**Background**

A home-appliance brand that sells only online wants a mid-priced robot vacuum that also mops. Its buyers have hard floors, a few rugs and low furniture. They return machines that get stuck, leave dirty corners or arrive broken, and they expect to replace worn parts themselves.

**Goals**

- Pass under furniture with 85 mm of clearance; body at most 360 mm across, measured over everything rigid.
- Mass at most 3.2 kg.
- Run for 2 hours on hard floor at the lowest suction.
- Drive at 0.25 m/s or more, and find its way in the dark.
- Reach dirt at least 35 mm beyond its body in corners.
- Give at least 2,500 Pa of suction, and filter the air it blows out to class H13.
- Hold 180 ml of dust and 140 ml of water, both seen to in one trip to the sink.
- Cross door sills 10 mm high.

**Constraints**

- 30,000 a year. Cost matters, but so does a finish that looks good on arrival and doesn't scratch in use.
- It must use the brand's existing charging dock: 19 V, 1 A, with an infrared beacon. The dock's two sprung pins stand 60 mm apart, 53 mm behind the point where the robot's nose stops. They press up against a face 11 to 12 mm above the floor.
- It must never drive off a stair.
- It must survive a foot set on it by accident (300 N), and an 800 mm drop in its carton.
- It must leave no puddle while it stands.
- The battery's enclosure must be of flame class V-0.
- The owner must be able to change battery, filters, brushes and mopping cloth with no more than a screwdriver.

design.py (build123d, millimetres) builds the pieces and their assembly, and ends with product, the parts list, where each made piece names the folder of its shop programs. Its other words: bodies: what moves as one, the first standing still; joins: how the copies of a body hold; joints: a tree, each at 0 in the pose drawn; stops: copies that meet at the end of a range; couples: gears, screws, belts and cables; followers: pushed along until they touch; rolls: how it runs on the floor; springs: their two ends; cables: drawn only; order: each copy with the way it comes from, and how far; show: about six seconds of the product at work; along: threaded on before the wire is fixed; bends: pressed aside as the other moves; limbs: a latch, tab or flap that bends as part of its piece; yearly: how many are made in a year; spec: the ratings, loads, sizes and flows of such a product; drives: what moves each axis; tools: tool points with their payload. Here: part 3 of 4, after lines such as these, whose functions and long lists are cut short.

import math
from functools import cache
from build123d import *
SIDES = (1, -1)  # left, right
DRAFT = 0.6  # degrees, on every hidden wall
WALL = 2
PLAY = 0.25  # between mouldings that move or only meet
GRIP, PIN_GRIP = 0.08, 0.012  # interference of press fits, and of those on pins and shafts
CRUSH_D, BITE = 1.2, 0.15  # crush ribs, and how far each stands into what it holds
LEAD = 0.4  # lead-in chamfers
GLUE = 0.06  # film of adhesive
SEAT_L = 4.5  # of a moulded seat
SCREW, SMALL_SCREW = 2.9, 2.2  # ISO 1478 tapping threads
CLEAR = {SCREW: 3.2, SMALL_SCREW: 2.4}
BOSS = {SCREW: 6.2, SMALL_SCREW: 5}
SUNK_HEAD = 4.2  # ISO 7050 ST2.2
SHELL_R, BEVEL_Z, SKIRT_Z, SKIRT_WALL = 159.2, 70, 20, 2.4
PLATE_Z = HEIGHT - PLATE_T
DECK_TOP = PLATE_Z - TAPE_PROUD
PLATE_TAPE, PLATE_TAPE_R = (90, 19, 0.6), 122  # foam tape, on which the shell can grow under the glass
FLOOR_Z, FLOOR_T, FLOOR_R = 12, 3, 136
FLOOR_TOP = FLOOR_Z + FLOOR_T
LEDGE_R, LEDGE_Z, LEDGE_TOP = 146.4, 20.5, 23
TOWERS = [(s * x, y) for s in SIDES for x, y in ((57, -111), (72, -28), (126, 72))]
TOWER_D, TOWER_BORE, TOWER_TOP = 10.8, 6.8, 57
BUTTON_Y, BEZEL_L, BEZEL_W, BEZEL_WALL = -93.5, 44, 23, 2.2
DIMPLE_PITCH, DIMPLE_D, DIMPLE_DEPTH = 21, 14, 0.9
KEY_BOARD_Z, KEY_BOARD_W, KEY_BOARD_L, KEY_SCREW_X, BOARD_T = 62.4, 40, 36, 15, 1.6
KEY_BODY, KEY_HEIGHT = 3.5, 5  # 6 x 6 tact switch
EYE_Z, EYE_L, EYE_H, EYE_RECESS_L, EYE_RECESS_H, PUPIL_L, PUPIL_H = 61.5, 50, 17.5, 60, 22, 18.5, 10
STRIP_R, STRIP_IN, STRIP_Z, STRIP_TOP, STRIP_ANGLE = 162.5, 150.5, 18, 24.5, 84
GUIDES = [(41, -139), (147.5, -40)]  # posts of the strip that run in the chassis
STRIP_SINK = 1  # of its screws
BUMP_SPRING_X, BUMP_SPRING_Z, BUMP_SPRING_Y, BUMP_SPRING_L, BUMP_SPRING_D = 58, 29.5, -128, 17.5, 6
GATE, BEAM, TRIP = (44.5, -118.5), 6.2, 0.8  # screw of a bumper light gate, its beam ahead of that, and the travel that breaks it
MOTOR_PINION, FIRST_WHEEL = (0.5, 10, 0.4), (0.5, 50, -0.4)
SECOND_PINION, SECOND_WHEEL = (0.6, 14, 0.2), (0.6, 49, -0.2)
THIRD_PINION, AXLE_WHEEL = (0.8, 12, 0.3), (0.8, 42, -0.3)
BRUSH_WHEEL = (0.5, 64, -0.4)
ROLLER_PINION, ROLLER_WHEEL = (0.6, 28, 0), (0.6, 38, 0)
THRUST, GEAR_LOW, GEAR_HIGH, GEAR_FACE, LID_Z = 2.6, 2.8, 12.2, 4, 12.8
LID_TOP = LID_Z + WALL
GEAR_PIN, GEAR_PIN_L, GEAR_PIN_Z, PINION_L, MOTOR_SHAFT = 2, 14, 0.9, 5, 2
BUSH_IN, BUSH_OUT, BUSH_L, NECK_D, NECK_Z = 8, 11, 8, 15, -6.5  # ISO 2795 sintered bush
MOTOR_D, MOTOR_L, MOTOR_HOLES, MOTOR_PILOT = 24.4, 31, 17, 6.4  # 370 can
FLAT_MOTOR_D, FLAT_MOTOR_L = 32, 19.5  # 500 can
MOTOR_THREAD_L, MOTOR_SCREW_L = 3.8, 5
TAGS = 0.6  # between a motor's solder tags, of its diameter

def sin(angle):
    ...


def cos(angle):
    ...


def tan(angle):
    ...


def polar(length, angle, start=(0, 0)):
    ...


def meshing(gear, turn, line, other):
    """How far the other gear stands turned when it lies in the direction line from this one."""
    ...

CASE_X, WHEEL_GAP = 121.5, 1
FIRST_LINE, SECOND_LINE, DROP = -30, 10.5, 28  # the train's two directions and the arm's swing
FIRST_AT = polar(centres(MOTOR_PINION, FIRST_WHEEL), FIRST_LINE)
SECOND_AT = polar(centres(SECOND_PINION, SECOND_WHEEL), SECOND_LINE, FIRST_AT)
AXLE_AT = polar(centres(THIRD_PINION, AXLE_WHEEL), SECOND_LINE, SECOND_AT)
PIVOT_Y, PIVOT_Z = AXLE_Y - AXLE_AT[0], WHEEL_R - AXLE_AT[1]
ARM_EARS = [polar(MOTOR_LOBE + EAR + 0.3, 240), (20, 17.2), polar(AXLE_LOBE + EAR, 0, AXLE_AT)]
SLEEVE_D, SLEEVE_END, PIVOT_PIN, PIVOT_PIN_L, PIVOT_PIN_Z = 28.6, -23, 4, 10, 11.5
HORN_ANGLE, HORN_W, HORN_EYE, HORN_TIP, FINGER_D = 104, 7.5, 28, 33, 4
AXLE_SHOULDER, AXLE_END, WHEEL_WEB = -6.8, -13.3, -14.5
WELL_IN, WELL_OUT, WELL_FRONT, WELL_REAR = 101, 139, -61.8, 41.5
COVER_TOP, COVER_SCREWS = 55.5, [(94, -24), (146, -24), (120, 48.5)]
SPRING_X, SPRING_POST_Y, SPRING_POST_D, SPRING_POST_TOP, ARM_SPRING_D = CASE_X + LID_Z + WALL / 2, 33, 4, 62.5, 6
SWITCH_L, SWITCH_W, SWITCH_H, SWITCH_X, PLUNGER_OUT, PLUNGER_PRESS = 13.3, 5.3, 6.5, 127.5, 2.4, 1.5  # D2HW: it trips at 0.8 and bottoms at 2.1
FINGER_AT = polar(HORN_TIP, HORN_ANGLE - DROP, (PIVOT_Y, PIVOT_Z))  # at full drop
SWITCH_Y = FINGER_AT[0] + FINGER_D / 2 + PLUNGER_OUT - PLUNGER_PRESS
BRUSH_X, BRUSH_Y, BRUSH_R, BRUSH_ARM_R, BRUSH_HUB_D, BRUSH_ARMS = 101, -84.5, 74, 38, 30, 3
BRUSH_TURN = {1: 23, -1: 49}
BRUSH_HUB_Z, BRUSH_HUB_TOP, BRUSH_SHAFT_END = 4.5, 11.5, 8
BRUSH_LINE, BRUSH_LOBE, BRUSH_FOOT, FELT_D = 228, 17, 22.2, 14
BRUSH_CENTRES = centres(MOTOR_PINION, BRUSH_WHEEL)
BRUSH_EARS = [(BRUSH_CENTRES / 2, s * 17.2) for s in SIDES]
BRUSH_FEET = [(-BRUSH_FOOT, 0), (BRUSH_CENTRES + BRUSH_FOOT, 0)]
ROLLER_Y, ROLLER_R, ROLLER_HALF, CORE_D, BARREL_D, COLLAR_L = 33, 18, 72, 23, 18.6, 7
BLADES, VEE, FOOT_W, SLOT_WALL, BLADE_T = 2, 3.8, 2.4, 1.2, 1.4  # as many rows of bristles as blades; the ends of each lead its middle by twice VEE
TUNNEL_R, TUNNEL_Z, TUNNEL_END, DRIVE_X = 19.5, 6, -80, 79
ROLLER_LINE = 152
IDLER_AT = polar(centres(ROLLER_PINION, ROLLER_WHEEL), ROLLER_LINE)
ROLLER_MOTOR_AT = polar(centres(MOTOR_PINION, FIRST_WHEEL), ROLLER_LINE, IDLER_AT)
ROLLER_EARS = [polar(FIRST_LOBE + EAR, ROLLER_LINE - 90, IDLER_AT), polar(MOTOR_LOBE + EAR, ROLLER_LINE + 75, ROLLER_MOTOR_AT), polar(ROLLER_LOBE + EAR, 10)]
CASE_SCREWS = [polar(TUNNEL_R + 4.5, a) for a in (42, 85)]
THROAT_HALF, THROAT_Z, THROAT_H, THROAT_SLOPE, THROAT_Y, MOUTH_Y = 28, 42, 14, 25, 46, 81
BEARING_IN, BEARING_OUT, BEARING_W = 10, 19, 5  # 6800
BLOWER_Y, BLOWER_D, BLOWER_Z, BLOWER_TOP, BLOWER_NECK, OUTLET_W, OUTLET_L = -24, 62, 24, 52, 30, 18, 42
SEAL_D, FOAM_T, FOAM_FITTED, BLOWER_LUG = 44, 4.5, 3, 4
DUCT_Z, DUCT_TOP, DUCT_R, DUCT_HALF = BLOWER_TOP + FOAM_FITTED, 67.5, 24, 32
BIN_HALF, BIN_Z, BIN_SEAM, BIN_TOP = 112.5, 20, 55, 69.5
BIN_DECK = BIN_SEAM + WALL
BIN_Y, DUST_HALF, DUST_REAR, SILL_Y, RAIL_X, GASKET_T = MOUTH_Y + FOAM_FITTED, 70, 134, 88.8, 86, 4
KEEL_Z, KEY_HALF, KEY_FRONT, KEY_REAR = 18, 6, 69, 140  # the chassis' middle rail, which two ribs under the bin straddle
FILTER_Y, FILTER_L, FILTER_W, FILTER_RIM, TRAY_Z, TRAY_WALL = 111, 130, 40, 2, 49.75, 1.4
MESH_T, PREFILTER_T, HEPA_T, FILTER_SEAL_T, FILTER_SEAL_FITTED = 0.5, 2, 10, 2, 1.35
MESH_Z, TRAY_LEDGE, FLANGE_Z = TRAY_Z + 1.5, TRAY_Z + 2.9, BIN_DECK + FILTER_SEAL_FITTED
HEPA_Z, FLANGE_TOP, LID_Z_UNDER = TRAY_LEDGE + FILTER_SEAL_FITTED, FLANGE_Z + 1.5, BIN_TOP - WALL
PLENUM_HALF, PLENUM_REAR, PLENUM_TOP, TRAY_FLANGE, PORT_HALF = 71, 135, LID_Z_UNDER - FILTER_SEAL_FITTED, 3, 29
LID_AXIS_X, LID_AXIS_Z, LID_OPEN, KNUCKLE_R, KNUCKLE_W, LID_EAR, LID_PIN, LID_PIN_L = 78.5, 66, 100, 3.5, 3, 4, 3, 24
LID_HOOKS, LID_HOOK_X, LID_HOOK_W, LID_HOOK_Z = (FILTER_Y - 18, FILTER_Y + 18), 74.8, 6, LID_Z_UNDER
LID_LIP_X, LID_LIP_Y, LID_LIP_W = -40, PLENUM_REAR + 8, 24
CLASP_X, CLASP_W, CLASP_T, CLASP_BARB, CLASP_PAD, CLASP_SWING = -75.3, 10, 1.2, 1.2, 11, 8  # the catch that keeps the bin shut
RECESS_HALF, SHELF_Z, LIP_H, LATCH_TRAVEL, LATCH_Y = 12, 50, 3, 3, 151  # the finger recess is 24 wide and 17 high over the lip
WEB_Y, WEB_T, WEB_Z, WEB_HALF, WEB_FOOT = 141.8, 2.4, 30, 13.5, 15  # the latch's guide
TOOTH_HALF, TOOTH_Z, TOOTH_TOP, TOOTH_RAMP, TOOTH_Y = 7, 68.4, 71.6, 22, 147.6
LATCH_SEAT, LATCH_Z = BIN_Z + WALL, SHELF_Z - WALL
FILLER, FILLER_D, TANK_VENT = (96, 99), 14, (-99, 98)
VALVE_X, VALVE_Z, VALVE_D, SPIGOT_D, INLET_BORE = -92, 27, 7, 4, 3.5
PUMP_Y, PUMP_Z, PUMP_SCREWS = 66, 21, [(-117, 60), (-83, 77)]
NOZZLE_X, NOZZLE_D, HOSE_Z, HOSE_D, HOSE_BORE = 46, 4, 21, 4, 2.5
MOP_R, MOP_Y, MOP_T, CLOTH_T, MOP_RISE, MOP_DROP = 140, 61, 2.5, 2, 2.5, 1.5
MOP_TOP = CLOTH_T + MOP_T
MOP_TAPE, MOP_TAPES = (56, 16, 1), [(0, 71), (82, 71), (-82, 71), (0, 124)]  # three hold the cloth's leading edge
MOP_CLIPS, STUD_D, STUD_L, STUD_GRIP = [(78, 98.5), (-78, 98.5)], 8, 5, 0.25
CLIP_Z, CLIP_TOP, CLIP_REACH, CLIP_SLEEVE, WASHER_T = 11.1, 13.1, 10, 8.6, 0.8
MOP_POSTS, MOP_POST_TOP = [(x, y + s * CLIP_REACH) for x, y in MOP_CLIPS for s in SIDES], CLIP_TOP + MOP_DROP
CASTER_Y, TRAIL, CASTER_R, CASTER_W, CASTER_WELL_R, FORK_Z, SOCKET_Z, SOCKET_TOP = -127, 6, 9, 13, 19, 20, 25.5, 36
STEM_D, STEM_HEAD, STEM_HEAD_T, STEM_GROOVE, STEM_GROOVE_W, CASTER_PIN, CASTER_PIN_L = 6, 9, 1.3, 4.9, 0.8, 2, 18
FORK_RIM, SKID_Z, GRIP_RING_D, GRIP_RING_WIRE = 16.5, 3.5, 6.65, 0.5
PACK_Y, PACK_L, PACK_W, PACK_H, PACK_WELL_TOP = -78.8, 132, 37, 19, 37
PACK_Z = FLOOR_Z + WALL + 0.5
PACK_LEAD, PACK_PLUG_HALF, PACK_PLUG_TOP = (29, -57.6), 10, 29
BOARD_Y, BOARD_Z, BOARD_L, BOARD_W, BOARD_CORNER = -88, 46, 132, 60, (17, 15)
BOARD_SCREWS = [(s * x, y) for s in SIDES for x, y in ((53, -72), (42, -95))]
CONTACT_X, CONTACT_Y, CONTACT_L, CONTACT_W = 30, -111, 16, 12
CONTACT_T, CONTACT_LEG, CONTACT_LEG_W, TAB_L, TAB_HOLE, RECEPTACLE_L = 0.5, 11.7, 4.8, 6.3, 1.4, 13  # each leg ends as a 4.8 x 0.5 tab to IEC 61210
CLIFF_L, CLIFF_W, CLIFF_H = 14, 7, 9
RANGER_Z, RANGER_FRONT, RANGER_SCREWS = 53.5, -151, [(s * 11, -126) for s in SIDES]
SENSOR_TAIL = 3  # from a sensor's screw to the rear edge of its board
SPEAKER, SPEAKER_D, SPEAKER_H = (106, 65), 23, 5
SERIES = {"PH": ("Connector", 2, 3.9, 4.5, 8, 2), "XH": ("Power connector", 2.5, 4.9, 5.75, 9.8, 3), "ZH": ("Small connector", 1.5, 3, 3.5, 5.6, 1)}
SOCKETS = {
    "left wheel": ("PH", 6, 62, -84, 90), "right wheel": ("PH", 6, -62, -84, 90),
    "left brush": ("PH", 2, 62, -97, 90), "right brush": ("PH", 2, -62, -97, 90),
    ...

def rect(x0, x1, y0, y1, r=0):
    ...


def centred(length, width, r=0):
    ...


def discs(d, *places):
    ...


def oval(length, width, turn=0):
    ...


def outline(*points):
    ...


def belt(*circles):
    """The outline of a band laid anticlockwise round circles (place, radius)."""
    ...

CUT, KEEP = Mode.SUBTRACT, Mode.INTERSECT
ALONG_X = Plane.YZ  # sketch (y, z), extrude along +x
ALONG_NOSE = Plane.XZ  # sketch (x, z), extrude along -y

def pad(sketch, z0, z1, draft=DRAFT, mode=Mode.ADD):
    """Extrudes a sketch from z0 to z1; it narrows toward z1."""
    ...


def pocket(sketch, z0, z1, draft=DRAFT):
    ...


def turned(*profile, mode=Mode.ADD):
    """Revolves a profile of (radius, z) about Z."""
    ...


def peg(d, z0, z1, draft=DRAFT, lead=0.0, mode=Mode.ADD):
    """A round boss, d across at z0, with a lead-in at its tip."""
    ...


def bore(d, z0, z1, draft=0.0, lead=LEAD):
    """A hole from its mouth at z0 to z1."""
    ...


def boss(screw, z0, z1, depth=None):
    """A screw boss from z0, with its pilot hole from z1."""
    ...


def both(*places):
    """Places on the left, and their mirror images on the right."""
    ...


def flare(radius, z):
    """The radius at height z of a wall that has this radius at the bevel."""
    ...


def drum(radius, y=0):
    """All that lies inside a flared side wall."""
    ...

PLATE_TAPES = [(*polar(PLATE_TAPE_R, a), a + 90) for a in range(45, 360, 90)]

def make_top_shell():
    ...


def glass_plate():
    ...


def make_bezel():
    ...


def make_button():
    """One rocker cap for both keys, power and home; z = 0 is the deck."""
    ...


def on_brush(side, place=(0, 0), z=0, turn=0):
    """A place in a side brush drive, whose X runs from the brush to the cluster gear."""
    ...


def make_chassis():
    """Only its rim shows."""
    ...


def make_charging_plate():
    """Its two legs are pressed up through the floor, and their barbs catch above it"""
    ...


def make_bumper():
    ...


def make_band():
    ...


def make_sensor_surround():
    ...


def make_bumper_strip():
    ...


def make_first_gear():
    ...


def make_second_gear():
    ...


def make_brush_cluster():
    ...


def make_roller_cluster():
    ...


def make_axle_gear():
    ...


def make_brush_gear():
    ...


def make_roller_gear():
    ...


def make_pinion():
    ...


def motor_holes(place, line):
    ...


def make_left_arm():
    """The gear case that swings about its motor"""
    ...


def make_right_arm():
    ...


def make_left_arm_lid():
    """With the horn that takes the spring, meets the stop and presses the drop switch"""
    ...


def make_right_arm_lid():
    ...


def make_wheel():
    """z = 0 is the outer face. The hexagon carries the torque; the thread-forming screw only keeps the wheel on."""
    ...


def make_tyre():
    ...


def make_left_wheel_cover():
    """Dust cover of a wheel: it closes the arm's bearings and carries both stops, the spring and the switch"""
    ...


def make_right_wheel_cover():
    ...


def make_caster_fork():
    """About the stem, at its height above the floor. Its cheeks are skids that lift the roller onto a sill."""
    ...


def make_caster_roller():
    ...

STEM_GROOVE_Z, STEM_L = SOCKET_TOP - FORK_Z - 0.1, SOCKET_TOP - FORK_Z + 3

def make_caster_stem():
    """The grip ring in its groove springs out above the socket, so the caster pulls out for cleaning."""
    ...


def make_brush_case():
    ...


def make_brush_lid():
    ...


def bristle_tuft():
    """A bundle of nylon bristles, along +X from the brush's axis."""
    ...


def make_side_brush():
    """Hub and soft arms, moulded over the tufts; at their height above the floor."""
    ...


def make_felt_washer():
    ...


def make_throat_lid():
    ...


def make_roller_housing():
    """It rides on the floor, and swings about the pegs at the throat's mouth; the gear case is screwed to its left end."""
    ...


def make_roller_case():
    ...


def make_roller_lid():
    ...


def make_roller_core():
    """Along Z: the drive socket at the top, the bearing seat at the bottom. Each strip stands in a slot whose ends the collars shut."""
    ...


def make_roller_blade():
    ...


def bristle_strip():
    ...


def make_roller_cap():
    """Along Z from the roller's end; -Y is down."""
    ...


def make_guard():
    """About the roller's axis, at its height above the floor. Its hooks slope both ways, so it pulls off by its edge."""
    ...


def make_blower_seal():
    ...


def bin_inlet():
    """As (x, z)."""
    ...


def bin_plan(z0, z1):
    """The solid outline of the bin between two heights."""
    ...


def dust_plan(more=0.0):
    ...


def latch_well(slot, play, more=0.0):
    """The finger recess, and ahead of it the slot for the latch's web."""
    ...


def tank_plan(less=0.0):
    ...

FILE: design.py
@cache
def make_bin():
    """203 ml of dust in the middle, 164 ml of water round it."""
    with BuildPart() as p:
        bin_plan(BIN_Z, BIN_SEAM)
        pad(rect(-DUST_HALF - 1.7, DUST_HALF + 1.7, BIN_Y, DUST_REAR + 1.7), BIN_Z, KEEL_Z)
        pad(rect(-KEY_HALF - WALL, KEY_HALF + WALL, KEY_FRONT, KEY_REAR), BIN_Z, FLOOR_TOP)
        with Locations(ALONG_X):
            pocket(outline((BIN_Y, BIN_Z), (KEY_FRONT, BIN_Z), (KEY_FRONT, BIN_Z - 0.3)), -2 * KEY_HALF, 2 * KEY_HALF, 0)
        pocket(rect(-KEY_HALF, KEY_HALF, 0, 170) + outline(*both((KEY_HALF + 1, KEY_FRONT - 1)), (0, KEY_FRONT + 24)), FLOOR_TOP, KEEL_Z, 0)  # runs on the middle rail
        pocket(dust_plan(), BIN_SEAM, KEEL_Z + WALL, 0.55)
        pocket(tank_plan(), BIN_SEAM, BIN_Z + WALL, 0.55)
        pocket(latch_well(WEB_FOOT, 0.45) & discs(2 * (flare(SHELL_R, BIN_SEAM) - 1.8)), BIN_SEAM, LATCH_SEAT, 0.55)
        pocket(rect(0.05 - RECESS_HALF, RECESS_HALF - 0.05, LATCH_Y, 170), BIN_SEAM, LATCH_Z - LATCH_TRAVEL, 0.55)  # its sill stops the latch
        with Locations((0, LATCH_Y)):
            peg(LATCH_SPRING_D - 1.8, LATCH_SEAT, LATCH_SEAT + 6, lead=LEAD)
            bore(3, BIN_Z, LATCH_SEAT + 4, DRAFT, lead=0)
        pocket(discs(2.5, *both((8, LATCH_Y))), BIN_Z, LATCH_SEAT, 0)  # drains
        with Locations(ALONG_NOSE):
            pocket(bin_inlet(), -BIN_Y, -BIN_Y - 3, 0)
            with Locations((VALVE_X, VALVE_Z)):
                bore(VALVE_D + GLUE, -BIN_Y, -BIN_Y - 3)
        with Locations(*MOP_CLIPS):
            peg(STUD_D, BIN_Z, BIN_Z - STUD_L, 0, lead=LEAD)
            bore(STUD_D - 3, BIN_Z - STUD_L, BIN_Z, DRAFT, lead=0)
    return p.part


def filter_plan(more=0.0, y=FILTER_Y):
    return rect(-FILTER_L / 2 - more, FILTER_L / 2 + more, y - FILTER_W / 2 - more, y + FILTER_W / 2 + more, max(0.5, 1 + more))


def plenum_plan(more=0.0):
    """The outside of the wall round the filter; nothing stands ahead of the bin's face."""
    return rect(-PLENUM_HALF - more, PLENUM_HALF + more, BIN_Y + max(-more, 0), PLENUM_REAR + more, max(0.5, 2 + more))


def clasp_side():
    """As (x, z): an upright arm with a barb over the tray's lug. A finger on its pad bends it back."""
    back, barb, end = CLASP_X - CLASP_T, PLENUM_TOP + 0.05, CLASP_X - CLASP_PAD
    return outline((CLASP_X, BIN_DECK - 1), (CLASP_X, barb), (CLASP_X + CLASP_BARB, barb), (CLASP_X + CLASP_BARB, barb + 0.6), (CLASP_X - 0.2, BIN_TOP), (end, BIN_TOP), (end, BIN_TOP - 1.8), (back, BIN_TOP - 1.8), (back, BIN_DECK - 1))

@cache
def make_bin_top():
    """Shuts the tank, leaves the whole dust chamber open, and guides the latch."""
    half, stop = LID_PIN_L / 2, LID_AXIS_X + KNUCKLE_R / sin(LID_OPEN) + (BIN_TOP - LID_AXIS_Z) * tan(LID_OPEN - 90)
    with BuildPart() as p:
        bin_plan(BIN_SEAM, BIN_TOP)
        pocket(discs(2 * (SHELL_R - 1.8)), BIN_TOP, BIN_DECK)
        pad(tank_plan(0.15) - tank_plan(1.35), BIN_SEAM, BIN_SEAM - 1.5, 0)  # weld tongue
        pad(latch_well(WEB_HALF, 0.2, WALL) & discs(2 * (SHELL_R - 0.6)), BIN_DECK, BIN_TOP)
        pocket(latch_well(WEB_HALF, 0.3), BIN_TOP, BIN_SEAM)
        pocket(rect(-DUST_HALF, DUST_HALF, SILL_Y, DUST_REAR, 1), BIN_DECK, BIN_SEAM, 0)
        for s in SIDES:
            pad(rect(LID_AXIS_X - KNUCKLE_R, stop + 1, FILTER_Y + s * (half - LID_EAR), FILTER_Y + s * half), BIN_DECK, BIN_TOP)  # ears of the hinge
        pad(rect(stop - (BIN_TOP - BIN_DECK) * tan(DRAFT), stop + 1.8, FILTER_Y - half, FILTER_Y + half), BIN_DECK, BIN_TOP)  # stops the open lid
        with Locations(ALONG_NOSE):
            pocket(discs(LID_PIN - 2 * PIN_GRIP, (LID_AXIS_X, LID_AXIS_Z)), -FILTER_Y - half, half - FILTER_Y, 0)
            pad(clasp_side(), -FILTER_Y - CLASP_W / 2, CLASP_W / 2 - FILTER_Y)
        with Locations(FILLER):
            bore(FILLER_D, BIN_DECK, BIN_SEAM)
        pocket(discs(2, TANK_VENT), BIN_DECK, BIN_SEAM, 0)
    return p.part


def lid_hook(s):
    """As (x, z). Its barb slopes both ways, so that the lid pulls off by its lip."""
    side = [(0.12, FLANGE_TOP - 0.5), (1.35, FLANGE_TOP - 0.5), (1.1, BIN_TOP), (0.1, BIN_TOP), (-0.95, LID_HOOK_Z + 0.95), (-0.95, LID_HOOK_Z + 0.65), (-0.22, LID_HOOK_Z - 0.08)]
    return outline(*[(s * (LID_HOOK_X + x), z) for x, z in side])


KNUCKLES = [FILTER_Y + s * (LID_PIN_L / 2 - LID_EAR - PLAY - KNUCKLE_W / 2) for s in SIDES]


@cache
def make_filter_tray():
    """It swings up with all three filters, and so opens the dust chamber. The screen and the foam lie in its well, the H13 filter on its ledge"""
    well, bars, edge = FILTER_L - 2 * FILTER_RIM, 8, PLENUM_HALF + TRAY_FLANGE
    web = outline((PLENUM_HALF - 1, FLANGE_Z), (edge, FLANGE_Z), polar(KNUCKLE_R, -40, (LID_AXIS_X, LID_AXIS_Z)), (LID_AXIS_X, BIN_TOP), (edge - 0.5, BIN_TOP), (edge - 0.5, PLENUM_TOP - 1), (PLENUM_HALF - 1, PLENUM_TOP - 1))
    with BuildPart() as p:
        pad(plenum_plan(TRAY_FLANGE), FLANGE_Z, FLANGE_TOP, 0)
        pad(plenum_plan() - plenum_plan(-WALL), FLANGE_TOP, PLENUM_TOP)
        pocket(rect(-PORT_HALF, PORT_HALF, BIN_Y - 1, BIN_Y + WALL + 1), PLENUM_TOP, FLANGE_TOP)  # outlet
        pad(filter_plan(TRAY_WALL + 0.2), FLANGE_Z, TRAY_LEDGE - 1.5)
        pad(filter_plan(TRAY_WALL - FILTER_RIM), TRAY_LEDGE - 1.5, TRAY_Z)
        pocket(filter_plan(0.3), FLANGE_TOP, TRAY_LEDGE)
        pocket(filter_plan(-FILTER_RIM), TRAY_LEDGE, MESH_Z)
        with Locations((0, FILTER_Y)):
            with GridLocations((well - 1.4) / bars, 0, bars, 1):
                pocket(centred((well - 1.4) / bars - 1.6, FILTER_W - 2 * FILTER_RIM - 3, 1), TRAY_Z, MESH_Z, 0)
            pad(rect(CLASP_X + 0.35, 1 - PLENUM_HALF, -1.3, 1.3), FLANGE_Z, PLENUM_TOP)  # lug under the catch
            pad(rect(CLASP_X + 0.35, 0.7 - edge, -1.3, 1.3), FLANGE_Z, BIN_DECK)  # its foot limits the seal's squeeze
        for y in KNUCKLES:
            with BuildPart():
                with Locations(ALONG_NOSE):
                    pad(web + discs(2 * KNUCKLE_R, (LID_AXIS_X, LID_AXIS_Z)) - discs(LID_PIN + 0.2, (LID_AXIS_X, LID_AXIS_Z)), -y - KNUCKLE_W, KNUCKLE_W - y, 0)
                pad(rect(0, 100, y - KNUCKLE_W / 2, y + KNUCKLE_W / 2), FLANGE_Z, BIN_TOP + 1, mode=KEEP)
        for s in SIDES:
            for y in LID_HOOKS:
                pad(rect(s * (edge - 1), s * (LID_HOOK_X + 1.35), y - LID_HOOK_W / 2 - 1.5, y + LID_HOOK_W / 2 + 1.5), FLANGE_Z, FLANGE_TOP, 0)
                pocket(rect(s * (LID_HOOK_X - 1.2), s * (LID_HOOK_X + 0.11), y - LID_HOOK_W / 2 - 0.1, y + LID_HOOK_W / 2 + 0.1), FLANGE_Z, FLANGE_TOP, 0)
                with BuildPart():
                    with Locations(ALONG_NOSE):
                        pad(lid_hook(s), -y - LID_HOOK_W, LID_HOOK_W - y, 0)
                    pad(rect(-100, 100, y - LID_HOOK_W / 2, y + LID_HOOK_W / 2), FLANGE_Z, BIN_TOP + 1, mode=KEEP)
    return p.part


def make_bin_lid():
    """It snaps onto the tray, and comes off only to change the filters"""
    inner, outer, foot = PLENUM_HALF + PLAY, LID_HOOK_X - 0.2, LID_HOOK_Z - 2.1
    with BuildPart() as p:
        pad(plenum_plan(WALL) + rect(LID_LIP_X - LID_LIP_W / 2, LID_LIP_X + LID_LIP_W / 2, FILTER_Y, LID_LIP_Y, 3), LID_Z_UNDER, BIN_TOP, 0)  # with a lip to lift it by
        for s in SIDES:
            lug = outline((s * inner, LID_HOOK_Z), (s * outer, LID_HOOK_Z), (s * outer, LID_HOOK_Z - 0.5), (s * (outer - 0.9), foot), (s * inner, foot))  # leads the hook in at 30 degrees
            for y in LID_HOOKS:
                with Locations(ALONG_NOSE):
                    pad(lug, -y - LID_HOOK_W / 2, LID_HOOK_W / 2 - y, 0)
        with Locations(*both(*[(50, PLENUM_REAR - WALL / 2 + s * (WALL / 2 + PLAY + 0.7)) for s in SIDES])):
            pad(centred(3, 1.4), LID_Z_UNDER, foot, 0)  # tabs that straddle the tray's rear wall
        with Locations(*[(x, FILTER_Y + s * (FILTER_W - FILTER_RIM) / 2) for s in SIDES for x in (-61, -35, 0, 35, 61)]):
            pad(centred(4, 1.4), LID_Z_UNDER, HEPA_Z + HEPA_T)  # press the H13 filter onto its seal
    return p.part


def make_lid_seal():
    """It is open at the outlet"""
    with BuildPart() as p:
        pad(plenum_plan(0.1) - plenum_plan(-WALL - 0.1) - rect(-PORT_HALF, PORT_HALF, 0, FILTER_Y), 0, FILTER_SEAL_T, 0)
    return p.part


def make_tray_seal():
    with BuildPart() as p:
        pad(plenum_plan(TRAY_FLANGE - 1) - rect(-DUST_HALF - 0.4, DUST_HALF + 0.4, BIN_Y + 2.6, DUST_REAR + 0.4, 1), 0, FILTER_SEAL_T, 0)
    return p.part


def make_filter_seal():
    with BuildPart() as p:
        pad(filter_plan(0.2, 0) - filter_plan(-FILTER_RIM, 0), 0, FILTER_SEAL_T, 0)
    return p.part


def make_mesh_filter():
    with BuildPart() as p:
        pad(filter_plan(-FILTER_RIM - 0.05, 0), 0, MESH_T, 0)
    return p.part


def make_foam_filter():
    with BuildPart() as p:
        pad(filter_plan(-FILTER_RIM - 0.05, 0), 0, PREFILTER_T, 0)
    return p.part


FLAP_TOP, FLAP_H = BIN_SEAM - 0.5, 22


def make_flap():
    """Keeps the dust in when the blower stops; it hangs from y = 0"""
    with BuildPart() as p:
        pad(rect(-THROAT_HALF - 3, THROAT_HALF + 3, -FLAP_H, 0, 1), 0, 0.5, 0)
    return p.part


def make_latch():
    """A thumb on its shelf presses it down, so that its tooth leaves the top shell, and pulls the bin by its lip"""
    rear, lip, nose = WEB_Y + WEB_T, SHELL_R - WALL, BIN_TOP - 0.1
    shelf = outline((rear - 1, LATCH_Z), (170, LATCH_Z), (170, SHELF_Z + LIP_H), (lip, SHELF_Z + LIP_H), (lip, SHELF_Z), (rear + 1, SHELF_Z), (rear - 1, SHELF_Z + 2))
    tooth = outline((WEB_Y + 0.2, TOOTH_Z - 3), (rear - 0.2, TOOTH_Z - 3), (TOOTH_Y, TOOTH_Z), (TOOTH_Y, TOOTH_TOP), (WEB_Y + 0.2 + (TOOTH_TOP - nose) / tan(TOOTH_RAMP), TOOTH_TOP), (WEB_Y + 0.2, nose))
    with BuildPart() as p:
        with Locations(ALONG_X):
            for s in SIDES:
                pad(rect(WEB_Y - 0.1, rear + 0.1, WEB_Z, BIN_SEAM + 0.15), 0, s * WEB_FOOT)  # its shoulders stop under the bin's top
                pad(rect(WEB_Y - 0.1, rear + 0.1, WEB_Z, nose), 0, s * WEB_HALF)
                pad(shelf, 0, s * (RECESS_HALF - 0.5))
                pad(tooth, 0, s * TOOTH_HALF)
        add(drum(SHELL_R), mode=KEEP)
        with Locations((0, LATCH_Y)):
            peg(LATCH_SPRING_D - 2.6, LATCH_Z + 0.5, LATCH_Z - 3, 0, lead=0.8)
    return p.part


def make_filler_plug():
    """Its bead catches under the tank's roof"""
    r = FILLER_D / 2
    with BuildPart() as p:
        turned((0, 1.5), (r + 2.5, 1.5), (r + 2.5, 0), (r + 0.2, 0), (r + 0.2, -WALL), (r + 0.6, -WALL - 0.4), (r - 0.5, -4), (r - 1.8, -4), (r - 1.7, 0), (0, 0))
        pad(rect(-3.5, 3.5, -r - 8, -r, 2), 0, 1.5, 0)  # pull tab
        pad(centred(8, 1.6), 1.5, 5)
    return p.part


def mop_outline(more=0.0):
    with BuildSketch() as s:
        add(discs(2 * (MOP_R + more)) & rect(-170, 170, MOP_Y - more, 170))
        fillet(s.vertices().group_by(Axis.Y)[0], 6 + more)
    return s.sketch


def make_mop_carrier():
    """At its height above the floor. It floats on its four posts"""
    funnel = FLOOR_Z - MOP_RISE - 0.5
    with BuildPart() as p:
        pad(mop_outline(), CLOTH_T, MOP_TOP + 2.5)
        pocket(mop_outline(-1.5), MOP_TOP + 2.5, MOP_TOP)
        with Locations(*MOP_TAPES):
            pocket(centred(MOP_TAPE[0] + 0.6, MOP_TAPE[1] + 0.6), CLOTH_T, CLOTH_T + MOP_TAPE[2], 0)
        with Locations(*MOP_POSTS):
            boss(SMALL_SCREW, MOP_TOP, MOP_POST_TOP)
        with Locations(*MOP_CLIPS):
            peg(MOP_SPRING_D - 1.3, MOP_TOP, MOP_TOP + 1.8, lead=0.3)
            bore(MOP_SPRING_D - 4, MOP_TOP + 1.8, MOP_TOP, lead=0)
        with Locations(*both((NOZZLE_X, PUMP_Y))):
            peg(9, MOP_TOP, funnel)
            bore(6, funnel, CLOTH_T, 8, lead=0)  # funnels under the water nozzles
    return p.part


def make_mop_clip():
    """At its height above the floor. Four fingers grip a stud of the bin, and the carrier's posts slide in its sleeves"""
    posts = [(0, s * CLIP_REACH) for s in SIDES]
    with BuildPart() as p:
        pad(belt((posts[1], CLIP_SLEEVE / 2), ((0, 0), STUD_D / 2 + 1.8), (posts[0], CLIP_SLEEVE / 2), ((0, 0), STUD_D / 2 + 1.8)), CLIP_Z, CLIP_TOP, 0)
        peg(MOP_SPRING_D - 1.3, CLIP_Z, CLIP_Z - 1.2, lead=0.3)
        peg(STUD_D + 2.9, CLIP_TOP, BIN_Z)
        bore(STUD_D - STUD_GRIP, BIN_Z, BIN_Z - SEAT_L)
        bore(STUD_D - STUD_GRIP, BIN_Z - SEAT_L, CLIP_TOP, 1, lead=0)
        with PolarLocations(0, 2, 45, angular_range=180):
            pocket(centred(STUD_D + 6, 1.5), BIN_Z, CLIP_TOP)
        with Locations(*posts):
            peg(CLIP_SLEEVE - 0.2, CLIP_Z, MOP_TOP + MOP_RISE)
            bore(BOSS[SMALL_SCREW] + 0.6, CLIP_TOP, MOP_TOP + MOP_RISE, DRAFT, lead=0)
    return p.part


def make_mop_cloth():
    with BuildPart() as p:
        pad(mop_outline(0.5), 0, CLOTH_T, 0)
    return p.part


# Boards


def board_outline():
    half, (cut_x, cut_y) = BOARD_L / 2, BOARD_CORNER
    with BuildSketch() as s:
        add(centred(BOARD_L, BOARD_W) - [rect(k * (half - cut_x), k * half, -BOARD_W / 2, cut_y - BOARD_W / 2) for k in SIDES])
        fillet(s.vertices(), 1.5)
    return s.sketch


def make_main_board():
    with BuildPart() as p:
        pad(board_outline() - discs(CLEAR[SCREW], *[(x, y - BOARD_Y) for x, y in BOARD_SCREWS]), 0, BOARD_T, 0)
    return p.part


def make_key_board():
    with BuildPart() as p:
        pad(centred(KEY_BOARD_W, KEY_BOARD_L, 1.5) - discs(CLEAR[SMALL_SCREW], *both((KEY_SCREW_X, 0))), 0, BOARD_T, 0)
    return p.part


# Bought parts, to their catalogue sizes


def pan_screw(d, length, head, height, point):
    with BuildPart() as p:
        turned((0, -length), (point[0] / 2, -length), (d / 2, point[1] - length), (d / 2, 0), (head / 2, 0), (head / 2, height * 0.55), (head * 0.32, height), (0, height))
        with PolarLocations(0, 2, angular_range=180):
            pocket(centred(head * 0.5, head * 0.12), height, height * 0.4, 0)
    return p.part


def tapping_screw(d, length):
    """ISO 7049"""
    head, height = {SCREW: (5.5, 2.4), SMALL_SCREW: (4.2, 1.8)}[d]
    return pan_screw(d, length, head, height, (0.2 * d, 0.8 * d))


def sunk_screw(length):
    """ISO 7050; z = 0 is the top of its head"""
    d = SMALL_SCREW
    with BuildPart() as p:
        turned((0, -length), (0.1 * d, -length), (d / 2, 0.8 * d - length), (d / 2, (d - SUNK_HEAD) / 2), (SUNK_HEAD / 2, 0), (0, 0))
        with PolarLocations(0, 2, angular_range=180):
            pocket(centred(2, 0.5), 0, -0.8, 0)
    return p.part


def dowel(d, length):
    """ISO 2338"""
    with BuildPart() as p:
        turned((0, 0), (0.4 * d, 0), (d / 2, 0.1 * d), (d / 2, length - 0.1 * d), (0.4 * d, length), (0, length))
    return p.part


def knurl(d, height, z0, z1, ridges=12):
    pad(outline(*[polar(d / 2 + (height if k % 2 else -height), 180 * (k + 0.5) / ridges) for k in range(2 * ridges)]), z0, z1, 0)


def knurled_pin(d, length, knurl_l):
    """Its straight knurl starts at z = 0."""
    with BuildPart() as p:
        add(dowel(d, length))
        knurl(d, GRIP, LEAD, knurl_l)
    return p.part


def ring(inner, outer, length, lead=0.0):
    with BuildPart() as p:
        peg(outer, length, 0, 0, lead)
        bore(inner, length, 0, lead=lead)
    return p.part


def grip_ring():
    """An open ring of spring wire, which closes to pass the socket."""
    with BuildPart() as p:
        with BuildSketch(Plane.XZ):
            with Locations(((GRIP_RING_D - GRIP_RING_WIRE) / 2, 0)):
                Circle(GRIP_RING_WIRE / 2)
        revolve(axis=Axis.Z, revolution_arc=325)
    return p.part


def motor_can(d, length, thread, encoder=False):
    """The face is z = 0, the shaft points to +Z."""
    with BuildPart() as p:
        peg(d, -length, 0, 0, lead=0.6)
        peg(MOTOR_PILOT, 0, 1.5, 0, lead=0.2)
        if encoder:
            pad(discs(d), -length, -length - BOARD_T, 0)
            pad(rect(-7, 7, 7.6, 10), -length - BOARD_T, -length - 5, 0)  # its socket
        else:
            with GridLocations(0, TAGS * d, 1, 2):
                pad(centred(2, 0.4), -length, -length - 3, 0)  # solder tags
        pocket(discs(thread, *motor_holes((0, 0), 0)), 0, -MOTOR_THREAD_L, 0)
        bore(MOTOR_SHAFT + 0.1, 1.5, -length - BOARD_T, lead=0)
    return p.part


def motor_shaft(length, encoder=False):
    """Its rear end stands on an anvil while the pinion is pressed on."""
    with BuildPart() as p:
        peg(MOTOR_SHAFT, -length - (5 if encoder else 0.5), THRUST + PINION_L, 0, lead=0.2)
        if encoder:
            pad(discs(13), -length - BOARD_T - 0.8, -length - 5, 0)  # magnet disc
    return p.part


def blower_housing():
    """The outlet points to -X."""
    r, low, high = BLOWER_D / 2, BLOWER_Z, BLOWER_TOP
    with BuildPart() as p:
        pad(discs(BLOWER_D) + rect(-OUTLET_L, 0, r - OUTLET_W, r - 0.2), low, high, 0)
        pad(rect(0, r + 6, -BLOWER_LUG / 2, BLOWER_LUG / 2), low, low + 6, 0)
        peg(BLOWER_NECK, high, DUCT_Z + WALL, 0, lead=LEAD)
        peg(BLOWER_NECK, low, FLOOR_TOP + 1.5, 0, lead=LEAD)
        pocket(discs(BLOWER_D - 3.2) + rect(-OUTLET_L, 0, r - OUTLET_W + 1.6, r - 2), low + 6, high - 1.6, 0)
        bore(BLOWER_NECK - 3.2, DUCT_Z + WALL, high - 2, lead=0)
        bore(3.1, low + 6, FLOOR_TOP + 3, lead=0)
    return p.part


def impeller():
    disc, top, r = BLOWER_Z + 7, BLOWER_TOP - 3, BLOWER_D / 2 - 6
    with BuildPart() as p:
        turned((0, FLOOR_TOP + 3.2), (1.5, FLOOR_TOP + 3.2), (1.5, disc), (r, disc), (r, disc + 1.2), (6, disc + 1.2), (3, disc + 7), (0, disc + 7))
        with PolarLocations(r - 7.5, 9):
            pad(centred(14, 1).moved(Rot(0, 0, 40)), disc + 1.2, top, 0)
    return p.part


def battery():
    with BuildPart() as p:
        with Locations(ALONG_X.location * Pos(0, PACK_H / 2)):
            pad(centred(PACK_W, PACK_H, PACK_H / 2 - 1), -PACK_L / 2, PACK_L / 2, 0)
        with Locations((PACK_LEAD[0], PACK_LEAD[1] - PACK_Y)):
            pad(rect(-PACK_PLUG_HALF, PACK_PLUG_HALF, -4.5, 2.3), PACK_H / 2 - 4.5, PACK_PLUG_TOP - PACK_Z, 0)
    return p.part


def make_battery_pad():
    with BuildPart() as p:
        pad(centred(PACK_L - 20, 16, 2), 0, 2, 0)
    return p.part


def switch_body(length, width, height, plunger, at=0.0):
    with BuildPart() as p:
        pad(centred(length, width), -height, 0, 0)
        with Locations((at, 0)):
            bore(plunger + 0.1, 0, -0.55 * height, lead=0)
    return p.part


def plunger(d, out):
    with BuildPart() as p:
        peg(d, -1.2, out, 0, lead=0.2)
    return p.part


def light_gate():
    """Its screw is at the origin, and its slot opens toward -Y."""
    with BuildPart() as p:
        pad(rect(-3.5, 3.5, -8.5, SENSOR_TAIL) - discs(CLEAR[SMALL_SCREW]), 0, BOARD_T, 0)
        with Locations(*both((2.5, -BEAM))):
            pad(centred(2, 4.4), BOARD_T, 8.5, 0)
    return p.part


def infrared_sensor():
    """It looks toward -Y."""
    with BuildPart() as p:
        pad(rect(-3.5, 3.5, -4, SENSOR_TAIL) - discs(CLEAR[SMALL_SCREW]), 0, BOARD_T, 0)
        pad(rect(-5, 5, -6, -3), 0, 7.5, 0)
        with Locations(ALONG_NOSE.location * Pos(0, 4)):
            peg(4, 6, 6.6, 0, lead=0.5)
    return p.part


def cliff_sensor():
    with BuildPart() as p:
        pad(centred(CLIFF_L, CLIFF_W), 0, CLIFF_H, 0)
        with Locations(*both((3, 0))):
            bore(4, 0, 2, 20, lead=0)  # emitter and receiver, with a divider between them
    return p.part


def ranger():
    rear = RANGER_SCREWS[0][1] - 4
    with BuildPart() as p:
        pad(rect(-16, 16, rear - 1, rear + 8, 1) - discs(CLEAR[SCREW], *RANGER_SCREWS), 0, WALL, 0)
        pad(rect(-17, 17, RANGER_FRONT + 2, rear, 1.5), 0, 2 * (EYE_Z - RANGER_Z) - 1.6, 0)
        pad(rect(-17, 17, RANGER_FRONT + 2, RANGER_FRONT + 3.5), 0, -6, 0)  # light shield
        with Locations(ALONG_NOSE.location * Pos(0, EYE_Z - RANGER_Z)):
            pad(oval(PUPIL_L + 3, PUPIL_H + 2), -RANGER_FRONT - 2, -RANGER_FRONT, 0)
            with Locations(*both((4.5, 0))):
                bore(6, -RANGER_FRONT, -RANGER_FRONT - 1.5, 30, lead=0)  # laser and receiver lens
    return p.part


def speaker():
    with BuildPart() as p:
        turned((0, 1.5), (4, 1.5), (SPEAKER_D / 2 - 2, 0), (SPEAKER_D / 2, 0), (SPEAKER_D / 2, 3.2), (6, 3.2), (6, SPEAKER_H), (0, SPEAKER_H))
    return p.part


PUMP_OUTLET_X, PUMP_REAR, BARB_L = VALVE_X + 10, PUMP_Y + 7, 5


def barb(hose, z0, z1):
    """For a hose of this bore, from its root at z0."""
    r, shoulder = hose / 2, z1 - math.copysign(2.5, z1 - z0)
    turned((0, z0), (r + 0.05, z0), (r + 0.05, shoulder), (1.25 * r, shoulder), (r - 0.15, z1), (0, z1))


def pump():
    """A short hose on its inlet takes the tank valve's spigot."""
    with BuildPart() as p:
        pad(rect(VALVE_X - 7, PUMP_OUTLET_X, PUMP_Y - 4, PUMP_REAR, 1), PUMP_Z - 4, VALVE_Z + 6, 0)
        with Locations(ALONG_X.location * Pos(PUMP_Y + 1.5, VALVE_Z)):
            peg(12, VALVE_X - 7, VALVE_X - 24, 0, lead=0.5)  # motor
        for (x, y), root in zip(PUMP_SCREWS, ((VALVE_X - 18, PUMP_Y), (VALVE_X + 6, PUMP_Y + 5))):
            pad(belt(((x, y), 2.8), (root, 2.8)) - discs(CLEAR[SMALL_SCREW], (x, y)), PUMP_Z + 2, PUMP_Z + 4, 0)
        with Locations(ALONG_NOSE.location * Pos(VALVE_X, VALVE_Z)):
            barb(INLET_BORE, -PUMP_REAR, -PUMP_REAR - 4.5)
            bore(2, -PUMP_REAR - 4.5, -PUMP_Y, lead=0)
        with Locations(ALONG_X.location * Pos(PUMP_Y, HOSE_Z)):
            barb(HOSE_BORE, PUMP_OUTLET_X, PUMP_OUTLET_X + BARB_L)
            bore(1.5, PUMP_OUTLET_X + BARB_L, VALVE_X - 0.7, lead=0)
        with Locations((VALVE_X, PUMP_Y + 0.5)):
            bore(1.8, VALVE_Z, HOSE_Z - 0.5, lead=0)
    return p.part


def tank_valve():
    """Along Z from the bin's face. The pump's suction opens it."""
    with BuildPart() as p:
        turned((0.7, -8), (VALVE_D / 2 - LEAD, -8), (VALVE_D / 2, LEAD - 8), (VALVE_D / 2, 0), (VALVE_D / 2 + 0.8, 0), (VALVE_D / 2 + 0.8, 1), (SPIGOT_D / 2, 1), (SPIGOT_D / 2, 3.6), (1, 6), (0.7, 6))
    return p.part


def nozzle(*ways):
    """A barbed tee or elbow whose third leg drips through the floor."""
    with BuildPart() as p:
        peg(NOZZLE_D, FLOOR_TOP + 2 - HOSE_Z, FLOOR_Z - HOSE_Z, 0, lead=0.3)
        for z in (FLOOR_TOP + 1, FLOOR_TOP - 1):
            peg(NOZZLE_D + 2 * BITE, z - HOSE_Z, z - HOSE_Z - 1, 10)  # barbs that hold it in the floor
        pad(centred(5, 5, 1), FLOOR_TOP + 2 - HOSE_Z, 2.5, 0)
        with Locations(ALONG_X):
            for way in ways:
                barb(HOSE_BORE, way * 2.5, way * (2.5 + BARB_L))
                bore(1.5, way * (2.5 + BARB_L), 0, lead=0)
        bore(1.7, FLOOR_Z - HOSE_Z, 1, lead=0)
    return p.part


def slab(length, width, height):
    with BuildPart() as p:
        pad(centred(length, width), 0, height, 0)
    return p.part


def connector(series, ways):
    _, pitch, ends, depth, height, _ = SERIES[series]
    length = pitch * (ways - 1) + ends
    with BuildPart() as p:
        pad(centred(length, depth), 0, height - 2, 0)
        pad(centred(length - 0.2, depth - 0.9), height - 2, height, 0)
        pocket(rect(1.6 - length / 2, length / 2 - 1.6, -depth / 2, 0.45 - depth / 2), 2, height - 2, 0)  # key
    return p.part


def receptacle():
    """For a 4.8 x 0.5 tab to IEC 61210, which enters at z = 0."""
    with BuildPart() as p:
        pad(centred(2.2, CONTACT_LEG_W + 1.2, 0.8), 0, TAB_L + 0.7, 0)
        peg(2.2, TAB_L + 0.7, RECEPTACLE_L, 0)
        pocket(centred(CONTACT_T - 0.02, CONTACT_LEG_W), 0, TAB_L, 0)
    return p.part


def hepa_filter():
    pleats, fold = 50, 2.4
    pitch, side = (FILTER_L - 4) / pleats, FILTER_W / 2 - 1.8
    with BuildPart() as p:
        pad(centred(FILTER_L, FILTER_W, 1) - centred(FILTER_L - 2 * FILTER_RIM - 0.4, FILTER_W - 2 * FILTER_RIM), 0, HEPA_T, 0)
        with Locations(ALONG_NOSE):
            zigzag = [(2 - FILTER_L / 2 + k * pitch / 2, 0.3 + k % 2 * (HEPA_T - fold - 0.6)) for k in range(2 * pleats + 1)]
            pad(outline(*zigzag, *[(x, z + fold) for x, z in zigzag[::-1]]), -side, side, 0)
        with Locations(ALONG_X):
            pad(outline((side + 1.6, HEPA_T), (side - 13, HEPA_T + 3), (side - 13, HEPA_T + 2.4), (side, HEPA_T - 0.2)), 9, 25, 0)  # pull tab
    return p.part


# Places


def across(x, y, z, turn=0, way=1):
    """Z along way * x; X stands turned from the rear toward the top."""
    return Location(Plane((x, y, z), x_dir=(0, cos(turn), sin(turn)), z_dir=(way, 0, 0)))


def on_arm(side, place=(0, 0), z=0, turn=0):
    return across(side * (CASE_X + z), PIVOT_Y + place[0], PIVOT_Z + place[1], turn, side)


def on_roller(place=(0, 0), z=0, turn=0):
    return across(DRIVE_X + z, ROLLER_Y + place[0], ROLLER_R + place[1], turn)


def facing_nose(x, y, z, turn=0):
    return Location(Plane((x, y, z), x_dir=(cos(turn), 0, sin(turn)), z_dir=(0, -1, 0)))


def at(place, z):
    return Location((*place[:2], z), place[2] if len(place) > 2 else 0)


def point(location, local=(0, 0, 0)):
    return list((location * Pos(*local)).position)


OVER = Rot(180, 0, 0)
SECOND_TURN = meshing(AXLE_WHEEL, 0, SECOND_LINE + 180, THIRD_PINION)
FIRST_TURN = meshing(SECOND_WHEEL, SECOND_TURN, SECOND_LINE + 180, SECOND_PINION)
WHEEL_PINION_TURN = meshing(FIRST_WHEEL, FIRST_TURN, FIRST_LINE + 180, MOTOR_PINION)
IDLER_TURN = meshing(ROLLER_WHEEL, 0, ROLLER_LINE, ROLLER_PINION)
ROLLER_PINION_TURN = meshing(FIRST_WHEEL, IDLER_TURN, ROLLER_LINE, MOTOR_PINION)
BRUSH_GEAR_TURN = {s: BRUSH_TURN[s] - 90 - s * (BRUSH_LINE - 90) for s in SIDES}
CLUSTER_TURN = {s: meshing(BRUSH_WHEEL, BRUSH_GEAR_TURN[s], 0, MOTOR_PINION) for s in SIDES}
BRUSH_PINION_TURN = {s: meshing(BRUSH_WHEEL, CLUSTER_TURN[s], 180, MOTOR_PINION) for s in SIDES}
ARM_SPRING_Z = PIVOT_Z + HORN_EYE * sin(HORN_ANGLE)
ARM_SPRING_Y = PIVOT_Y + (ARM_SPRING_Z - ARM_SPRING_D / 2 - PIVOT_Z) / tan(HORN_ANGLE) + HORN_W / 2 / sin(HORN_ANGLE)
ARM_SPRING_L = round(SPRING_POST_Y - SPRING_POST_D / 2 - ARM_SPRING_Y - 0.05, 1)
ARM_WIRE, BUMP_WIRE, LATCH_WIRE, LATCH_SPRING_D, MOP_WIRE, MOP_SPRING_D = 0.8, 0.4, 0.6, 8, 0.45, 8
TAB_Z, TABS = FLOOR_Z - CONTACT_T + CONTACT_LEG - TAB_L, both((CONTACT_X - (CONTACT_L - CONTACT_T) / 2, CONTACT_Y))
PLUNGER_AT = FINGER_AT[1] - COVER_TOP - SWITCH_L / 2
KEYS = [(0, BUTTON_Y + s * DIMPLE_PITCH / 2) for s in SIDES]  # power, home
KEY_Z = KEY_BOARD_Z + BOARD_T + KEY_BODY
BOARD_TOP = BOARD_Z + BOARD_T
FLAP_PLACE = Location((0, BIN_Y + WALL + (BIN_SEAM - FLAP_TOP) * tan(0.55), FLAP_TOP), (90.55, 0, 0)) * Pos(0, 0, -0.5)
HOSES = [(PUMP_OUTLET_X, -NOZZLE_X - 2.5), (2.5 - NOZZLE_X, NOZZLE_X - 2.5)]


def make_arm_spring():
    return ring(ARM_SPRING_D - 2 * ARM_WIRE, ARM_SPRING_D, ARM_SPRING_L)


def make_bumper_spring():
    return ring(BUMP_SPRING_D - 2 * BUMP_WIRE, BUMP_SPRING_D, BUMP_SPRING_L)


def make_latch_spring():
    return ring(LATCH_SPRING_D - 2 * LATCH_WIRE, LATCH_SPRING_D, LATCH_Z - LATCH_SEAT)


def make_mop_spring():
    return ring(MOP_SPRING_D - 2 * MOP_WIRE, MOP_SPRING_D, CLIP_Z - MOP_TOP)


if __name__ == "__main__":
    screw, small_screw, short_screw, flush_screw = tapping_screw(SCREW, 9.5), tapping_screw(SMALL_SCREW, 9.5), tapping_screw(SMALL_SCREW, 6.5), sunk_screw(9.5)
    motor_screw, flat_motor_screw = pan_screw(3, MOTOR_SCREW_L, 5.6, 2.4, (2.3, 0.36)), pan_screw(2.5, MOTOR_SCREW_L, 5, 2.1, (1.9, 0.3))
    gear_pin, pivot_pin = dowel(GEAR_PIN, GEAR_PIN_L), knurled_pin(PIVOT_PIN, PIVOT_PIN_L, WELL_OUT - PLAY - CASE_X - PIVOT_PIN_Z - LEAD)
    bush, pinion, first_gear, second_gear, axle_gear = ring(BUSH_IN, BUSH_OUT, BUSH_L, 0.3), make_pinion(), make_first_gear(), make_second_gear(), make_axle_gear()
    wheel_motor, wheel_motor_shaft, wheel, tyre = motor_can(MOTOR_D, MOTOR_L, 3, True), motor_shaft(MOTOR_L, True), make_wheel(), make_tyre()
    arm_spring, bumper_spring = make_arm_spring(), make_bumper_spring()
    drop_switch, drop_plunger = switch_body(SWITCH_L, SWITCH_W, SWITCH_H, 1.8, PLUNGER_AT), plunger(1.8, PLUNGER_OUT)
    key_switch, key_plunger = switch_body(6, 6, KEY_BODY, 3.5), plunger(3.5, KEY_HEIGHT - KEY_BODY)
    brush_case, brush_lid, brush_cluster, brush_gear, side_brush, tuft, felt = make_brush_case(), make_brush_lid(), make_brush_cluster(), make_brush_gear(), make_side_brush(), bristle_tuft(), make_felt_washer()

    brush_motor, brush_motor_shaft = motor_can(FLAT_MOTOR_D, FLAT_MOTOR_L, 2.5), motor_shaft(FLAT_MOTOR_L)
    blade, bristles, seal, contact, cliff, gate, eye, tape = make_roller_blade(), bristle_strip(), make_blower_seal(), make_charging_plate(), cliff_sensor(), light_gate(), infrared_sensor(), slab(*MOP_TAPE)
    plate_tape, terminal, mop_clip, mop_spring, mop_washer = slab(*PLATE_TAPE), receptacle(), make_mop_clip(), make_mop_spring(), ring(2.7, 8, WASHER_T)
    plug = {kind: connector(*kind) for kind in {socket[:2] for socket in SOCKETS.values()}}
    plugs = lambda *kind: [at(socket[2:], BOARD_TOP) * plug[kind] for socket in SOCKETS.values() if socket[:2] == kind]
    brush_places = {s: Location((s * BRUSH_X, BRUSH_Y, 0), BRUSH_TURN[s]) for s in SIDES}
    home = Location()
    assembly = Compound(children=[
        home * make_chassis(),  # Chassis-1
        home * make_top_shell(),  # Top shell-1
        Pos(0, 0, PLATE_Z) * glass_plate(),  # Top plate-1
        *[at(p, PLATE_Z - PLATE_TAPE[2]) * plate_tape for p in PLATE_TAPES],  # Plate tape
        Pos(0, BUTTON_Y, DECK_TOP) * make_bezel(),  # Bezel-1
        Pos(0, BUTTON_Y, DECK_TOP) * make_button(),  # Button-1
        *[at(p, TOWER_TOP - WALL) * OVER * screw for p in TOWERS],  # Shell screw
        Pos(0, BUTTON_Y, KEY_BOARD_Z) * make_key_board(),  # Key board-1
        *[at(p, KEY_Z) * key_switch for p in KEYS],  # Key switch
        *[at(p, KEY_Z) * key_plunger for p in KEYS],  # Key plunger
        *[at(p, KEY_BOARD_Z) * OVER * short_screw for p in both((KEY_SCREW_X, BUTTON_Y))],  # Key board screw
        home * make_bumper(),  # Bumper-1
        home * make_band(),  # Band-1
        home * make_sensor_surround(),  # Sensor surround-1
        home * make_bumper_strip(),  # Bumper strip-1
        *[at(p, STRIP_Z + STRIP_SINK) * OVER * flush_screw for p in both(*GUIDES)],  # Strip screw
        *[facing_nose(s * BUMP_SPRING_X, BUMP_SPRING_Y, BUMP_SPRING_Z) * bumper_spring for s in SIDES],  # Bumper spring
        *[at(p, LEDGE_TOP) * gate for p in both(GATE)],  # Light gate
        *[at(p, LEDGE_TOP + BOARD_T) * short_screw for p in both(GATE)],  # Sensor screw
        across(CASE_X, PIVOT_Y, PIVOT_Z) * make_left_arm(),  # Left arm-1
        across(-CASE_X, PIVOT_Y, PIVOT_Z) * make_right_arm(),  # Right arm-1
        across(CASE_X, PIVOT_Y, PIVOT_Z) * make_left_arm_lid(),  # Left arm lid-1
        across(-CASE_X, PIVOT_Y, PIVOT_Z) * make_right_arm_lid(),  # Right arm lid-1
        *[on_arm(s, p, LID_TOP) * small_screw for s in SIDES for p in ARM_EARS],  # Arm screw
        *[on_arm(s, z=PIVOT_PIN_Z) * pivot_pin for s in SIDES],  # Pivot pin
        *[on_arm(s, turn=FIRST_LINE + 90 - s * 90) * wheel_motor for s in SIDES],  # Wheel motor
        *[on_arm(s) * wheel_motor_shaft for s in SIDES],  # Wheel motor shaft
        *[on_arm(s, p, WALL) * motor_screw for s in SIDES for p in motor_holes((0, 0), FIRST_LINE)],  # Motor screw
        *[on_arm(s, (0, 0), THRUST, WHEEL_PINION_TURN) * pinion for s in SIDES],  # Pinion
        *[on_arm(s, p, GEAR_PIN_Z) * gear_pin for s in SIDES for p in (FIRST_AT, SECOND_AT)],  # Gear pin
        *[on_arm(s, FIRST_AT, GEAR_LOW, FIRST_TURN) * first_gear for s in SIDES],  # First gear
        *[on_arm(s, SECOND_AT, GEAR_HIGH, SECOND_TURN) * OVER * second_gear for s in SIDES],  # Second gear
        *[on_arm(s, AXLE_AT) * axle_gear for s in SIDES],  # Axle gear
        *[on_arm(s, AXLE_AT, THRUST - BUSH_L) * bush for s in SIDES],  # Bush
        *[on_arm(s, AXLE_AT, -WHEEL_GAP) * wheel for s in SIDES],  # Wheel
        *[on_arm(s, AXLE_AT, -WHEEL_GAP) * tyre for s in SIDES],  # Tyre
        *[on_arm(s, AXLE_AT, WHEEL_WEB - WHEEL_GAP) * OVER * screw for s in SIDES],  # Wheel screw
        home * make_left_wheel_cover(),  # Left wheel cover-1
        home * make_right_wheel_cover(),  # Right wheel cover-1
        *[at(p, PIVOT_Z + 2.5) * screw for p in both(*COVER_SCREWS)],  # Cover screw
        *[facing_nose(s * SPRING_X, ARM_SPRING_Y + ARM_SPRING_L, ARM_SPRING_Z) * arm_spring for s in SIDES],  # Arm spring
        *[facing_nose(s * SWITCH_X, SWITCH_Y, COVER_TOP + SWITCH_L / 2, 90) * drop_switch for s in SIDES],  # Drop switch
        *[facing_nose(s * SWITCH_X, SWITCH_Y, FINGER_AT[1]) * drop_plunger for s in SIDES],  # Drop plunger
        Pos(0, CASTER_Y) * make_caster_fork(),  # Caster fork-1
        Pos(0, CASTER_Y, FORK_Z) * make_caster_stem(),  # Caster stem-1
        Pos(0, CASTER_Y, FORK_Z + STEM_GROOVE_Z + STEM_GROOVE_W - GRIP_RING_WIRE / 2) * grip_ring(),  # Caster ring-1
        across(0, CASTER_Y + TRAIL, CASTER_R) * make_caster_roller(),  # Caster roller-1
        across(CASTER_PIN_L / 2, CASTER_Y + TRAIL, CASTER_R, way=-1) * knurled_pin(CASTER_PIN, CASTER_PIN_L, WALL),  # Caster pin-1
        *[on_brush(s) * brush_case for s in SIDES],  # Brush case
        *[on_brush(s) * brush_lid for s in SIDES],  # Brush lid
        *[on_brush(s, p, LID_TOP) * small_screw for s in SIDES for p in BRUSH_EARS],  # Brush lid screw
        *[on_brush(s, p, WALL) * small_screw for s in SIDES for p in BRUSH_FEET],  # Brush case screw
        *[on_brush(s, z=LID_TOP) * OVER * brush_motor for s in SIDES],  # Brush motor
        *[on_brush(s, z=LID_TOP) * OVER * brush_motor_shaft for s in SIDES],  # Brush motor shaft
        *[on_brush(s, p, LID_Z) * OVER * flat_motor_screw for s in SIDES for p in motor_holes((0, 0), 0)],  # Brush motor screw
        *[on_brush(s, (0, 0), LID_TOP - THRUST, BRUSH_PINION_TURN[s]) * OVER * pinion for s in SIDES],  # Pinion
        *[on_brush(s, (BRUSH_CENTRES, 0), GEAR_PIN_Z) * gear_pin for s in SIDES],  # Gear pin
        *[on_brush(s, (BRUSH_CENTRES, 0), GEAR_HIGH, CLUSTER_TURN[s]) * OVER * brush_cluster for s in SIDES],  # Brush cluster
        *[on_brush(s, turn=BRUSH_GEAR_TURN[s]) * brush_gear for s in SIDES],  # Brush gear
        *[on_brush(s, z=THRUST - BUSH_L) * bush for s in SIDES],  # Bush
        *[on_brush(s, z=FLOOR_TOP - LEDGE_TOP) * felt for s in SIDES],  # Felt washer
        *[brush_places[s] * side_brush for s in SIDES],  # Side brush
        *[brush_places[s] * Rot(0, 0, 360 * k / BRUSH_ARMS) * tuft for s in SIDES for k in range(BRUSH_ARMS)],  # Tuft
        *[brush_places[s] * Pos(0, 0, BRUSH_SHAFT_END - WALL) * OVER * screw for s in SIDES],  # Brush screw
        home * make_roller_housing(),  # Roller housing-1
        home * make_throat_lid(),  # Throat lid-1
        on_roller() * make_roller_case(),  # Roller case-1
        *[on_roller(p, WALL) * small_screw for p in CASE_SCREWS],  # Roller case screw
        on_roller() * make_roller_lid(),  # Roller lid-1
        *[on_roller(p, LID_TOP) * small_screw for p in ROLLER_EARS],  # Roller lid screw
        on_roller(ROLLER_MOTOR_AT, 0, ROLLER_LINE) * motor_can(MOTOR_D, MOTOR_L, 3),  # Roller motor-1
        on_roller(ROLLER_MOTOR_AT) * motor_shaft(MOTOR_L),  # Roller motor shaft-1
        *[on_roller(p, WALL) * motor_screw for p in motor_holes(ROLLER_MOTOR_AT, ROLLER_LINE)],  # Motor screw
        on_roller(ROLLER_MOTOR_AT, THRUST, ROLLER_PINION_TURN) * pinion,  # Pinion
        on_roller(IDLER_AT, GEAR_PIN_Z) * gear_pin,  # Gear pin
        on_roller(IDLER_AT, GEAR_LOW, IDLER_TURN) * make_roller_cluster(),  # Roller cluster-1
        on_roller() * make_roller_gear(),  # Roller gear-1
        on_roller(z=THRUST - BUSH_L) * bush,  # Bush
        on_roller(z=-DRIVE_X) * make_roller_core(),  # Roller core-1
        *[on_roller(z=-DRIVE_X, turn=360 * k / BLADES) * blade for k in range(BLADES)],  # Roller blade
        *[on_roller(z=-DRIVE_X, turn=360 * (k + 0.5) / BLADES) * bristles for k in range(BLADES)],  # Bristle strip
        on_roller(z=-DRIVE_X - ROLLER_HALF) * ring(13.4, BEARING_OUT, BEARING_W),  # Bearing outer ring-1
        on_roller(z=-DRIVE_X - ROLLER_HALF) * ring(BEARING_IN, 12.9, BEARING_W),  # Bearing inner ring-1
        on_roller(z=-DRIVE_X - ROLLER_HALF) * make_roller_cap(),  # Roller cap-1
        Pos(0, ROLLER_Y) * make_guard(),  # Guard-1
